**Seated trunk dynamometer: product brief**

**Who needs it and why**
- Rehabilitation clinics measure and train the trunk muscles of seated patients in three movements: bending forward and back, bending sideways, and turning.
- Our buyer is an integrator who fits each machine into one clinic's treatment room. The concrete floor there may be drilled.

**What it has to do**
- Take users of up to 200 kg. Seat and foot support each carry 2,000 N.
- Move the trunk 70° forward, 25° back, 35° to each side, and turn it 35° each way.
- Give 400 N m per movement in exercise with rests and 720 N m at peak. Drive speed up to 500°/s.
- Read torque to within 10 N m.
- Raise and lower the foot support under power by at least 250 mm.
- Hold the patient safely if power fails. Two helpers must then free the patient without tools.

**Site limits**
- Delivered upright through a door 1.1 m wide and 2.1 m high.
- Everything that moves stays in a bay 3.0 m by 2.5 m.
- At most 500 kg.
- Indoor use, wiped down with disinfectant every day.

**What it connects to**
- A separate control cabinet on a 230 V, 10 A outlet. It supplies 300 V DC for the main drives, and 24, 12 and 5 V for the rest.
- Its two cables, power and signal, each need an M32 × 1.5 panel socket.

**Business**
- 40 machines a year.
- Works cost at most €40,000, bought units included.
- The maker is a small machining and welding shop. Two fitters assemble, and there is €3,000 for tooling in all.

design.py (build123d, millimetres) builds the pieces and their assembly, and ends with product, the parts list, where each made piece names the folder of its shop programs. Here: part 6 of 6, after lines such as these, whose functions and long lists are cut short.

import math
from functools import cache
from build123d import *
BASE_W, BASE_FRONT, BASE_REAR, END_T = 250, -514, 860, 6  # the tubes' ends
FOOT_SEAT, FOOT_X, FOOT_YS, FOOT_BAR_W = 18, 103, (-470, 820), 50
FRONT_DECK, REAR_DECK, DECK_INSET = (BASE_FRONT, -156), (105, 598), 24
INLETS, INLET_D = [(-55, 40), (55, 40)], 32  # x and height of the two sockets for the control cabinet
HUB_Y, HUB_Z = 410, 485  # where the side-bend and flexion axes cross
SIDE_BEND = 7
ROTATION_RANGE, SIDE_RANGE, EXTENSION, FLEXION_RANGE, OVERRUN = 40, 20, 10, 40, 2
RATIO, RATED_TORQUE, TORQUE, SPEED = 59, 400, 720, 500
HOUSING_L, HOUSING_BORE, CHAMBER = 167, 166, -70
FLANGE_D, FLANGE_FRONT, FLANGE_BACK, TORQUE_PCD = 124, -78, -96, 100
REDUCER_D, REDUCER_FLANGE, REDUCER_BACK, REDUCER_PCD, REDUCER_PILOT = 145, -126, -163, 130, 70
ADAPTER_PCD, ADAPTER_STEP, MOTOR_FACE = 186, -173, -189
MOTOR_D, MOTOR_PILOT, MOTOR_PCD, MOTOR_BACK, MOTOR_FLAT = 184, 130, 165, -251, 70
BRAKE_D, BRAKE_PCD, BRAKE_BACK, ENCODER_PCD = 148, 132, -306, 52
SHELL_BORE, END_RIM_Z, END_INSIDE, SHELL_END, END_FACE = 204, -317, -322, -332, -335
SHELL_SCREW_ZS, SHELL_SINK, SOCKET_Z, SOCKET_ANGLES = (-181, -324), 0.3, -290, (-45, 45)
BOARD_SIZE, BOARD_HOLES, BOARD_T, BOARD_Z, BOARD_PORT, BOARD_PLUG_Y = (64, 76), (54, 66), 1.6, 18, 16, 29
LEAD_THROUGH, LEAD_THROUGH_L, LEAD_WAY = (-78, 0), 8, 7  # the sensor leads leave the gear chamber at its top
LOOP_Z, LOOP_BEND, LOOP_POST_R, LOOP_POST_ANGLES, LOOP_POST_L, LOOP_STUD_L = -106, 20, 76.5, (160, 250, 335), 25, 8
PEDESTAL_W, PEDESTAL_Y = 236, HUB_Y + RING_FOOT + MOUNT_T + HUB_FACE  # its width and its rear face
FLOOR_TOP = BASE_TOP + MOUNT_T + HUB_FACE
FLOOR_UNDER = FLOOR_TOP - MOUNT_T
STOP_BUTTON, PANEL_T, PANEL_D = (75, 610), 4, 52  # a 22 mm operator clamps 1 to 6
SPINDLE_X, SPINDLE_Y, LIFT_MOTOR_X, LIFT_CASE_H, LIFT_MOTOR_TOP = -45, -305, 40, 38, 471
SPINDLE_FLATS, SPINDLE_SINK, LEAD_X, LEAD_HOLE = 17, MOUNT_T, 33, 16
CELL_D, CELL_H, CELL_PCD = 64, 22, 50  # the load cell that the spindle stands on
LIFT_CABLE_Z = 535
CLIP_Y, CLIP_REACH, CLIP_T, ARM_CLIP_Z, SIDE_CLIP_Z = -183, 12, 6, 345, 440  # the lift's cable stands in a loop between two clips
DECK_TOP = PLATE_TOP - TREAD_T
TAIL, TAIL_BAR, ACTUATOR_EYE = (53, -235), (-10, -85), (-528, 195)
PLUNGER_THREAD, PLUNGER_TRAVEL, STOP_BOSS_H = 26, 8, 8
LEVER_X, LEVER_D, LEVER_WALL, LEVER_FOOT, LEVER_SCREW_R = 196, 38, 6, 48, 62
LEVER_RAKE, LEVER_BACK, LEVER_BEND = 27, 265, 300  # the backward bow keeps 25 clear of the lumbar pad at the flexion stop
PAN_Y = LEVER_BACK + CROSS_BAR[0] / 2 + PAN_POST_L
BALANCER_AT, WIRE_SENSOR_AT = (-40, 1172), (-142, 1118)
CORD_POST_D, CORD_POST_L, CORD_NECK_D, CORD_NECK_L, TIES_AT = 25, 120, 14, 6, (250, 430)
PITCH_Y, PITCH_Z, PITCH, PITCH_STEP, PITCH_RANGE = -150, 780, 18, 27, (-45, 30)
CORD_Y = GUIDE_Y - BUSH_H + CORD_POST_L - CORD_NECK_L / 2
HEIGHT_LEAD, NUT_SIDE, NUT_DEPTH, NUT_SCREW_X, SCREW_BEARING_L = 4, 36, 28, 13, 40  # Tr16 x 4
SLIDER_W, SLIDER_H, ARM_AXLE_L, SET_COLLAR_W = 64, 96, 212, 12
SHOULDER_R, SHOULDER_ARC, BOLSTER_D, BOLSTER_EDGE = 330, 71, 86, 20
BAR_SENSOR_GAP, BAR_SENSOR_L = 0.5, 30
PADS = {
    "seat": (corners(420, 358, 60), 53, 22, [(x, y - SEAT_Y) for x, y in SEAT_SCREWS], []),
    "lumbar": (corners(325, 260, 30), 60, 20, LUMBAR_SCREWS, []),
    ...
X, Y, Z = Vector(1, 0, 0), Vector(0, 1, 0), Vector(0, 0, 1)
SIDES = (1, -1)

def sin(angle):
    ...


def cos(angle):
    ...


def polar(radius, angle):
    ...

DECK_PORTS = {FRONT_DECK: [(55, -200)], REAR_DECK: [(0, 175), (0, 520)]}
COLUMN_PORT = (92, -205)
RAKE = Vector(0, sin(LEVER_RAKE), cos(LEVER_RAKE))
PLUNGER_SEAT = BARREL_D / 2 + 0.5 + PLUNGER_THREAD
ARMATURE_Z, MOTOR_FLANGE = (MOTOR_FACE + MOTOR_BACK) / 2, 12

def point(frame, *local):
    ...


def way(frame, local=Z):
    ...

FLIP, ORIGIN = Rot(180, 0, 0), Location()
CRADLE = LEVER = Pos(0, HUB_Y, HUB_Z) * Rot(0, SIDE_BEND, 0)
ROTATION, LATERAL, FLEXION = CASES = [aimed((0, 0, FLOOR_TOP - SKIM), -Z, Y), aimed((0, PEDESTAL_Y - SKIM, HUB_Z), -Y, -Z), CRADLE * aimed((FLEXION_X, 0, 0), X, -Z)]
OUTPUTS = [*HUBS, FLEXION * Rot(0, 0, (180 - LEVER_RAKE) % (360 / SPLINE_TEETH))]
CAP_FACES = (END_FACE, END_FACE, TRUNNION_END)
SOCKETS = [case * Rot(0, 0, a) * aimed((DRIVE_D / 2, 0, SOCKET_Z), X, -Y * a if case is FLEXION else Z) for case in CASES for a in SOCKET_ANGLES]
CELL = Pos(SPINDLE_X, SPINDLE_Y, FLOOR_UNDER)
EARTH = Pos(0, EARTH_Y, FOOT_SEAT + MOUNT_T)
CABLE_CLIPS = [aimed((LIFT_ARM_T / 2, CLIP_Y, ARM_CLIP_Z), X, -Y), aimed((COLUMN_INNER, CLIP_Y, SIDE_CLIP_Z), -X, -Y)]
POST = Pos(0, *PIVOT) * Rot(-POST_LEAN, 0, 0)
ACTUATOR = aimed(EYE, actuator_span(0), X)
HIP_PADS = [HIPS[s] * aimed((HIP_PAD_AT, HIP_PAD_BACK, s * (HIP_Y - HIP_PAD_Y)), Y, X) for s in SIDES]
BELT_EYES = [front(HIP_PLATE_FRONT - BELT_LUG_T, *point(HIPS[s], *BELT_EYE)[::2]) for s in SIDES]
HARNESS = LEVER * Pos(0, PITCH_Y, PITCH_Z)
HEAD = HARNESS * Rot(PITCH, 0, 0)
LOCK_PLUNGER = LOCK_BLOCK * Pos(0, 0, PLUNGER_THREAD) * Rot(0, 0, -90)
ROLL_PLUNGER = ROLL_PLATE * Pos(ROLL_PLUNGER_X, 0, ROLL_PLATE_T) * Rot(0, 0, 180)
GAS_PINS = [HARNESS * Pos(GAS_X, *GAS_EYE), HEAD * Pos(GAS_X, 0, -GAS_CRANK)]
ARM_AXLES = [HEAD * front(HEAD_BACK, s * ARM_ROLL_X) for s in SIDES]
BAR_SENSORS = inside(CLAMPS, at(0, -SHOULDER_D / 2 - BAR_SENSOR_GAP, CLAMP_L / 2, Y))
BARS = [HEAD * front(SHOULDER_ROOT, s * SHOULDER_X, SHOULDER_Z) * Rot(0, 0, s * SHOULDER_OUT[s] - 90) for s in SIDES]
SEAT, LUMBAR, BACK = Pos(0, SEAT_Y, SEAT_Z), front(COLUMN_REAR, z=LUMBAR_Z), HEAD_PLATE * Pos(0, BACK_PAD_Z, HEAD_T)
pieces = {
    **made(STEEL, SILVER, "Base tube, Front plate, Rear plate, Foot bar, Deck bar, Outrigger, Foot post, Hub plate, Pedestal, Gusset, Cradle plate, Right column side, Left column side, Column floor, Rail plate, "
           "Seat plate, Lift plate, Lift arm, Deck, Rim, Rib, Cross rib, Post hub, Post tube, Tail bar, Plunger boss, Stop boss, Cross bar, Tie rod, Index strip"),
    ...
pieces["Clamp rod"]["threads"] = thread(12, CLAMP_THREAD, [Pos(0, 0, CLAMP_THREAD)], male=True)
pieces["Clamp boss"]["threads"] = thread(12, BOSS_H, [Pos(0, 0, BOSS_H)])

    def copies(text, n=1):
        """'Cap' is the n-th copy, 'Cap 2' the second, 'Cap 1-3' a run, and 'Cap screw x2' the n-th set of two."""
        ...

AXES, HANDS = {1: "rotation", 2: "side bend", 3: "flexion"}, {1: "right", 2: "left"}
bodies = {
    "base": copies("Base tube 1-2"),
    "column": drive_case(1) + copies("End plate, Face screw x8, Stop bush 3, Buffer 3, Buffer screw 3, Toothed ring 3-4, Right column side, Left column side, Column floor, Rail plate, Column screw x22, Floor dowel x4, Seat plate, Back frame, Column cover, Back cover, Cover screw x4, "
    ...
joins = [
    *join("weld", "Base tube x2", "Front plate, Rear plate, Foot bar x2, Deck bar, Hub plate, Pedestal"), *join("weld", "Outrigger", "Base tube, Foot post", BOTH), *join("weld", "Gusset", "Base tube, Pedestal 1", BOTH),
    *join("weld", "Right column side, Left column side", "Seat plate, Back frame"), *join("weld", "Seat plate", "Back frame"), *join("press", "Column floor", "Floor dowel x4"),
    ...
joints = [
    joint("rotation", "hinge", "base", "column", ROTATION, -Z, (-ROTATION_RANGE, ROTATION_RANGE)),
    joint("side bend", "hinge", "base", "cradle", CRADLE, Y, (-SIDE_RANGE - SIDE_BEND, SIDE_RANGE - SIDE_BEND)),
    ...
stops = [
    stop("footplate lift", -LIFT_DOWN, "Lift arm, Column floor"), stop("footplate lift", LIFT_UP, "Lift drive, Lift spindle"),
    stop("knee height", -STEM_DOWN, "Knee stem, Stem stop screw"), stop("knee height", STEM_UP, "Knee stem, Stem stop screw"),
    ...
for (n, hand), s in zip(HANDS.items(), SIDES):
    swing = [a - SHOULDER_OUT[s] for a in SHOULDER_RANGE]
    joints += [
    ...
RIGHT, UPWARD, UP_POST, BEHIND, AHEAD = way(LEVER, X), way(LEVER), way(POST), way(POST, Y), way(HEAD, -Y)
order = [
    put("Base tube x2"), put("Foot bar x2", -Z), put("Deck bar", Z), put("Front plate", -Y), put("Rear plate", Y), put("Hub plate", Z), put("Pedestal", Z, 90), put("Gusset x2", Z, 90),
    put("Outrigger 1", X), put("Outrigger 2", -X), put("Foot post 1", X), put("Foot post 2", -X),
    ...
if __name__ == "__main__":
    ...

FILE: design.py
    # ------------------------------------------------------------ cables
    # The control cabinet (230 V, two 10 A fuses, isolating transformer, the operator's stop button, the patient's hand stop on its lead) is a unit of its own; its two cables end at the inlets.
    #   300 V DC, 14 A in exercise and 25 A peak, from three four-quadrant amplifiers, one axis at a time while the others stand braked near their middles:
    #   power inlet > power cable > drive socket > motor. The supply gives the full torque up to 130 degrees a second. With a patient the controller allows 75,
    #   and 30 in the last 10 degrees before a stop, where the lever then holds 6 J; a second channel watches these speeds on the output encoders.
    #   24 V, 3 x 1.7 A, from the safety relay: the same cables > brakes.  Protective earth: power inlet > base, and a core to each housing.
    #   24 V, 2 x 8 A, through two contactors of the safety relay, from two reversing drivers: power inlet > one cable > lift drive > looped through to the post actuator.
    #   They run only while a key is held, and have their own end switches; without power, the knee clamp, the knee plunger and the drives' hand releases free the legs.
    #   The post's driver cuts off at the current that gives 300 N on the rolls. The lift is guarded by the load cell, since rolls that come down on the thighs unload its screw:
    #   24 V, 2 x 20 mA: signal inlet > load cell > both channels of the controller. They stop the lift and run it 10 mm back when the spindle's thrust falls 150 N
    #   under what it was at the key's press, or under 380 N (the empty footplate weighs 530), or rises by 300 N.
    #   12 V, 0.2 A, and 5 V, 0.6 A, from the controller: signal inlet > signal cable > signal socket of each drive > amplifier board, motor encoder and, by the lead-through,
    #   output encoder; the board gives the torque flange its 5 V by the lead-through and the flat lead. Each lead in a drive has a plug of its own at the open end of the motor shell.
    #   5 V and 24 V, 0.1 A: signal inlet > the lever's lead > draw-wire sensor > hanging loop > lock plunger's sensor > hanging loop > roll and pitch plungers' sensors > bar sensors.
    #   An axis moves only while the three plungers are seen parked, and stops if the draw wire strays 15 from the path that the trunk gives it; the harness's height is taught
    #   with the patient upright. Flexion ends at 45 degrees of trunk unless both bar sensors conduct, which they do only with the shoulder bars drawn out.
    #   Only for the slow run of the empty lever to its stops, before each patient, may an axis move with the plungers in, the harness high on its slide; the stops must match the patient's range.
    #   The controller reckons each motor's heat from its current, and rests the axis on its brake while the motor can still lift the lever back.
    #   24 V, two channels, through the three stops in series: signal inlet > stop button > safety relay. It opens the contactors of lift and post at once, lets the amplifier
    #   ramp its axis down, and after 0.2 s opens two contactors in the 300 V rail and closes the brakes (stop category 1). Only a power cut brakes a moving axis, with 1400 N m.
    #   The open contactors short the motors through resistors, so that a lever whose brake is released by hand can only sink slowly.
    def cable(d, *runs, finish="black rubber"):
        """Each run is a body, its frame and points in that frame; a point's direction follows its neighbours."""
        points = [(body, Vector(point(frame, *p))) for body, frame, *run in runs for p in run]
        ways = [(after - before).normalized() for (_, before), (_, after) in zip(points[:1] + points[:-1], points[1:] + points[-1:])]
        return {"d": d, "finish": finish, "through": [[body, list(p), list(w)] for (body, p), w in zip(points, ways)]}

    def inlet(s, lane, height, to):
        """From an inlet socket back between the base tubes."""
        x, z = INLETS[s > 0]
        return "base", ORIGIN, (x, BASE_FRONT + 8, z), (0.9 * x, BASE_FRONT + 19, z + 7), (0.65 * x, FOOT_YS[0], z + 16), (0.5 * x, -420, z + 12), (lane, -330, height), (lane, to - 40, height), (lane, to, height)

    def plug(body, k):
        return body, SOCKETS[k], (80, 0, 19), (42, 0, 19)

    def clipped(body, k, rising):
        return body, ORIGIN, *[Vector(point(CABLE_CLIPS[k], CLIP_REACH, 0, CLIP_T)) + Z * rising * z for z in (-10, 0, 10)]

    (front_x, front_y), (_, near_y), (_, far_y) = DECK_PORTS[FRONT_DECK] + DECK_PORTS[REAR_DECK]
    cables = []
    for k, s in enumerate((-1, 1)):  # power on the left, signals on the right
        d = (10, 8)[k]
        cables += [
            cable(d, inlet(s, 8 * s, 30, near_y - 70), ("base", ORIGIN, (8 * s, near_y - 15, 55), (7 * s, near_y, 92), (22 * s, near_y + 14, 122), (75 * s, near_y + 55, 112), (125 * s, near_y + 30, 112), (122 * s, near_y - 25, 122)),
                  ("column", ORIGIN, (96 * s, 118, 138), (97 * s, 100, 172), (94 * s, 94, 260)), plug("column", k)),
            cable(d, inlet(s, 22 * s, 30, far_y - 90), ("base", ORIGIN, (10 * s, far_y - 10, 52), (6 * s, far_y + 7, 92), (8 * s, far_y + 35, 135), (12 * s, PEDESTAL_Y, 170), (40 * s, PEDESTAL_Y + 108, 300), (86 * s, PEDESTAL_Y + 178, 385)), plug("base", 2 + k)),
            cable(d, inlet(s, 36 * s, 30, far_y - 110), ("base", ORIGIN, (14 * s, far_y - 30, 50), (6 * s, far_y - 6, 92), (15 + 6 * s, far_y - 28, 128 + 7 * s), (48 + 8 * s, HUB_Y + 20, 120 + 7 * s),
                                                                    (-20, HUB_Y - 38 - 8 * s, 120 + 7 * s), (-110, HUB_Y - 10 + 12 * s, 172)),
                  ("cradle", CRADLE, (-125, 34 * s, -225)), plug("cradle", 4 + k)),
        ]
    cables += [
        cable(7, inlet(-1, 20, 60, front_y - 50), ("base", ORIGIN, (front_x - 8, front_y - 14, 66), (front_x, front_y + 2, 92), (80, -192, 118), (135, -212, 118), (128, -268, 122), (84, -252, 126)),
              ("column", ORIGIN, (*COLUMN_PORT, FLOOR_UNDER - 8), (*COLUMN_PORT, FLOOR_TOP + 10), (108, -197, 300)), clipped("column", 1, 1),
              ("column", ORIGIN, (106, CLIP_Y - CLIP_REACH, SIDE_CLIP_Z + 55), (64, CLIP_Y - CLIP_REACH, SIDE_CLIP_Z + 85), (21, CLIP_Y - CLIP_REACH, SIDE_CLIP_Z + 50)), clipped("footplate", 0, -1),
              ("footplate", ORIGIN, (16, -203, 315), (6, -224, 307), (0, -240, 307), (12, -258, 318), (34, -264, 350), (LIFT_MOTOR_X, -265, LIFT_CABLE_Z - 35), (LIFT_MOTOR_X + 3, SPINDLE_Y + 20, LIFT_CABLE_Z),
               (LIFT_MOTOR_X, SPINDLE_Y, LIFT_CABLE_Z - 35), (LIFT_MOTOR_X, SPINDLE_Y, LIFT_MOTOR_TOP))),
        cable(6, ("footplate", ORIGIN, (LEAD_X, SPINDLE_Y, DECK_TOP), (LEAD_X, SPINDLE_Y - 1, DECK_TOP - 25), (42, SPINDLE_Y - 30, 234), (52, -450, 222)),
              ("actuator", ACTUATOR, (50, 0, -40), (46, 0, 30))),
        cable(4, inlet(1, 20, 60, front_y - 50), ("base", ORIGIN, (front_x + 4, front_y - 22, 66), (front_x + 8, front_y - 7, 92), (88, -208, 130), (146, -222, 132), (138, -286, 134), (70, -296, 140)),
              ("column", CELL, (CELL_D / 2 + 25, 0, -CELL_H / 2), (CELL_D / 2, 0, -CELL_H / 2))),
        cable(5, inlet(1, -50, 48, near_y - 80), ("base", ORIGIN, (-12, near_y - 30, 58), (0, near_y - 10, 92), (-22, near_y - 6, 136), (-75, near_y + 40, 130), (-140, near_y + 15, 130), (-140, near_y - 35, 136)),
              ("column", ORIGIN, (-108, 110, 150), (-109, 92, 175), (-108, 70, 300), (-104, 70, 480), (-98, STOP_BUTTON[0], STOP_BUTTON[1] - 60), (-96, STOP_BUTTON[0], STOP_BUTTON[1] - 20))),
        cable(4, inlet(1, 50, 48, far_y - 90), ("base", ORIGIN, (8, far_y - 25, 62), (0, far_y, 92), (-20, far_y + 8, 150), (-110, far_y + 20, 150), (-185, far_y + 25, 290)), ("cradle", CRADLE, (-150, 135, -60)),
              ("lever", LEVER, (-168, 185, 60), (-170, 118, 165), *[RAKE * (along + k) + X * (LEVER_D / 2 + 2 - LEVER_X) for along in TIES_AT for k in (-12, 0, 12)],
               (-172, LEVER_BACK + 12, 495), (-173, LEVER_BACK + 44, 600), (-172, LEVER_BACK + 60, 700), (-172, LEVER_BACK + 60, 1000), (WIRE_SENSOR_AT[0] - 16, LEVER_BACK + 65, WIRE_SENSOR_AT[1] - 23))),
        cable(4, ("lever", LEVER, (WIRE_SENSOR_AT[0] + 16, PAN_Y - 8, WIRE_SENSOR_AT[1] - 23), (-122, PAN_Y - 6, 1050)),
              ("carriage", LEVER, (-100, PAN_Y - 6, 720), (-40, PAN_Y - 10, 665), (20, PAN_Y - 20, 710), (70, 290, 785), (135, 246, 790), (162, 238, 768)), ("carriage", LOCK_PLUNGER, (10, 48, 4), (1, 36, 4), (1, 20, 4))),
        cable(3, ("carriage", LOCK_PLUNGER, (-1, 20, 4), (-6, 60, 4)), ("carriage", LEVER, (172, 180, 685), (150, 135, 655)), ("harness arm", ROLL_PLUNGER, (-25, 100, 6), (-2, 50, 4), (-1, 20, 4))),
        cable(3, ("harness arm", ROLL_PLUNGER, (1, 20, 4), (6, 34, 8), (26, 36, 24)), ("harness arm", HARNESS, (35, 190, 0), (33, 170, 42), (10, 140, 48), (0, 70, 48), (0, 36, PLUNGER_SEAT + 4), (0, 20, PLUNGER_SEAT + 4))),
        *[cable(3, ("harness arm", HARNESS, (2 * s, 20, PLUNGER_SEAT + 4), (10 * s, 48, PLUNGER_SEAT + 2), (34 * s, 80, 50)), ("harness", HEAD, (68 * s, 66, 10), (76 * s, 22, 32), (100 * s, -18, 70)),
                ("harness", sensor, (0, 0, -BAR_SENSOR_L - 15), (0, 0, -BAR_SENSOR_L))) for s, sensor in zip(SIDES, BAR_SENSORS)],
        cable(4, ("base", ORIGIN, (INLETS[0][0], BASE_FRONT + 8, INLETS[0][1]), (INLETS[0][0] + 5, BASE_FRONT + 20, 43)), ("base", EARTH, (-34, -3, 4), (-20, 0, 4)), finish="green plastic"),
        *[cable(d, ("lever", LEVER, (x, CORD_Y, z - drop)), ("carriage", LEVER, (x, CORD_Y, PITCH_Z + CORD_NECK_D / 2)), finish="steel") for d, (x, z), drop in ((3, BALANCER_AT, 102), (1, WIRE_SENSOR_AT, 23))],
    ]

    for case, output, face, body, driven in zip(CASES, OUTPUTS, CAP_FACES, ("column", "base", "cradle"), ("base", "cradle", "lever")):
        ring = lambda r, angle, z: (*polar(r, angle), z)
        power, signal = [ring(SHELL_BORE / 2 - 1, a, SOCKET_Z) for a in SOCKET_ANGLES]
        to_board = lambda y: [(11 * y, 2 * y, END_INSIDE + 4), (3.5 * y, y, END_INSIDE + 3), (y, y, END_INSIDE - 8), (0.75 * y, y, face - BOARD_Z), (y / 2, 2 * y, face - 32), (0, 5 * y, face - 38), (0, y / 4 * BOARD_PLUG_Y, face - 28)]
        outer, inner = ([[(LEAD_THROUGH[0], s * 1.6, z) for z in run] for s in SIDES] for run in ((MOTOR_FACE - 24, MOTOR_FACE - 8), (MOTOR_FACE + LEAD_THROUGH_L, REDUCER_BACK, REDUCER_BACK + 14)))
        wall, hub = HOUSING_BORE / 2 - 1, FLANGE_D / 2 + 1
        cables += [
            cable(6, (body, case, power, ring(94, -56, -296), ring(92, -95, -292), ring(90, -135, -274), ring(88, -155, -254), (-84, -24, -230), (-MOTOR_FLAT, -22, ARMATURE_Z))),
            cable(3, (body, case, power, ring(90, -52, -301), ring(84, -66, -301), ring(BRAKE_D / 2, -70, -300))),
            cable(3, (body, case, signal, ring(90, 42, -301), ring(72, 36, -313), ring(45, 34, -313), ring(21, 34, -312))),
            cable(3, (body, case, signal, ring(91, 38, -300), ring(78, 22, -313), *to_board(4))),
            cable(3, (body, case, signal, ring(93, 56, -294), ring(90, 95, -288), ring(87, 140, -272), ring(82, 168, -246), *outer[0])),
            cable(3, (body, case, *inner[0], (LEAD_THROUGH[0], 0, LOOP_Z), (LEAD_THROUGH[0] + 1, 0, CHAMBER - 8.5))),
            cable(3, (body, case, *to_board(-4)[::-1], (-74, -6, -313), (-80, -4, -290), *outer[1])),
            # The flat lead, 8 wide: its U lies 70 degrees from the outlet, and rolls 23 at most.
            cable(1, (body, case, *inner[1], ring(77, 177, LOOP_Z - 14), ring(73, 168, LOOP_Z - 2), ring(LOOP_POST_R - 4.6, LOOP_POST_ANGLES[0], LOOP_Z), ring(77, 148, LOOP_Z),
                      *[ring(wall, a, LOOP_Z) for a in range(140, LOOP_BEND - 1, -20)], ring((wall + hub) / 2, LOOP_BEND - 7.5, LOOP_Z)),
                  (driven, output, *[ring(hub, a, LOOP_Z) for a in (LOOP_BEND + 10, 50, 70, 86)])),
        ]

    UPRIGHT = {"flexion": 5.5, "side bend": -SIDE_BEND, "harness slide": 67, "harness roll": 0, "harness pitch": -23.5}
    product = {
        "name": "Seated three-axis trunk dynamometer",
        "yearly": 40,
        "pieces": pieces,
        "bodies": bodies,
        "joins": joins,
        "joints": joints,
        "stops": stops,
        "loops": [{"between": ["actuator rod", "post"], "at": point(POST, 0, *TAIL), "axis": list(X)}, {"between": ["gas spring rod", "harness"], "at": list(GAS_PINS[1].position), "axis": list(RIGHT)}],
        "couples": [*[{"follows": f"{axis} rotor", "drive": axis, "ratio": -RATIO, "between": copies("Reducer input, Reducer output", n), "unit": True} for n, axis in AXES.items()],
                    {"follows": "height knob", "drive": "harness height", "ratio": -360 / HEIGHT_LEAD, "between": copies("Height screw, Height nut"), "unit": True}],
        "drives": [
            *[{"joint": axis, "by": copies("Motor stator, Motor rotor", n), "rated": RATED_TORQUE, "peak": TORQUE, "speed": SPEED, "brake": True} for n, axis in AXES.items()],
            {"joint": "footplate lift", "by": copies("Lift spindle, Lift drive"), "rated": 6000, "peak": 6000, "speed": 10, "brake": True},
            {"joint": "knee post", "by": copies("Actuator case, Actuator rod"), "rated": 10000, "peak": 10000, "speed": 5, "brake": True},
        ],
        "tools": [{"on": "Back pad cover-1", "at": point(BACK, 0, 0, PADS["back"][1]), "payload_kg": 45}],  # what the harness bears of a 200 kg user who leans in it
        "cables": cables,
        "order": order,
        "carries": [{"on": ["Seat cover-1"], "newtons": 2000}, {"on": ["Tread-1"], "newtons": 2000}],
        "show": [
            {"move": {**{name: PLUNGER_TRAVEL for name in ("slide lock", "roll plunger", "pitch plunger")}, "footplate lift": -45, "knee post": -12, "side bend": -SIDE_BEND,
                      **{f"{hand} {name}": 90 for hand in HANDS.values() for name in ("hip pad", "belt")}, "right shoulder bar": -18, "left shoulder bar": -90}, "seconds": 1},
            {"move": {**UPRIGHT, "harness height": -110}, "seconds": 0.6},
            {"move": {"flexion": 23, "harness slide": 241, "harness pitch": 4}, "seconds": 0.8}, {"move": UPRIGHT, "seconds": 0.6},
            {"move": {"flexion": -5.5, "harness slide": -108, "harness pitch": -42.5}, "seconds": 0.6}, {"move": UPRIGHT, "seconds": 0.5},
            *[step for s in SIDES for step in ({"move": {"side bend": s * 17 - SIDE_BEND, "harness roll": s * 23, "harness slide": 26}, "seconds": 0.5}, {"move": UPRIGHT, "seconds": 0.4})],
            {"move": {"rotation": ROTATION_RANGE}, "seconds": 0.6}, {"move": {"rotation": -ROTATION_RANGE}, "seconds": 1.1}, {"move": {"rotation": 0}, "seconds": 0.6},
        ],
        "spec": {
            "grams": 360000,
            "loads": [  # the drive's full torque, as it reaches the pads
                {"on": "Back pad board-1", "newtons": 900, "way": list(way(BACK, -Z))},
                {"on": "Shoulder bar-1", "newtons": 550, "way": list(way(BARS[0], (-cos(55), 0, sin(55)))), "at": point(BARS[0], SHOULDER_R * (1 - cos(55)), 0, SHOULDER_R * sin(55))},
                {"on": "Arm axle-1", "newtons": 900, "way": list(RIGHT), "at": point(ARM_AXLES[0], 0, 0, ARM_AXLE_L / 2)},
                {"on": "Hip pad board-1", "newtons": 900, "way": list(way(HIP_PADS[0], -Z))},
                {"on": "Knee axle-2", "newtons": 1300, "way": [0, 0, 1]}, *[{"on": axle, "newtons": 1500, "way": [0, -1, 0]} for axle in copies("Knee axle x2")],
                {"on": "Chest belt reel-1", "newtons": 450, "way": list(AHEAD)},
                {"on": "Belt lug-1", "newtons": 920, "way": [-cos(45), 0, sin(45)], "at": point(BELT_EYES[0], 0, 0, 0)},  # half of the legs' 1300 N of lift, through the lap belt
            ],
        },
    }
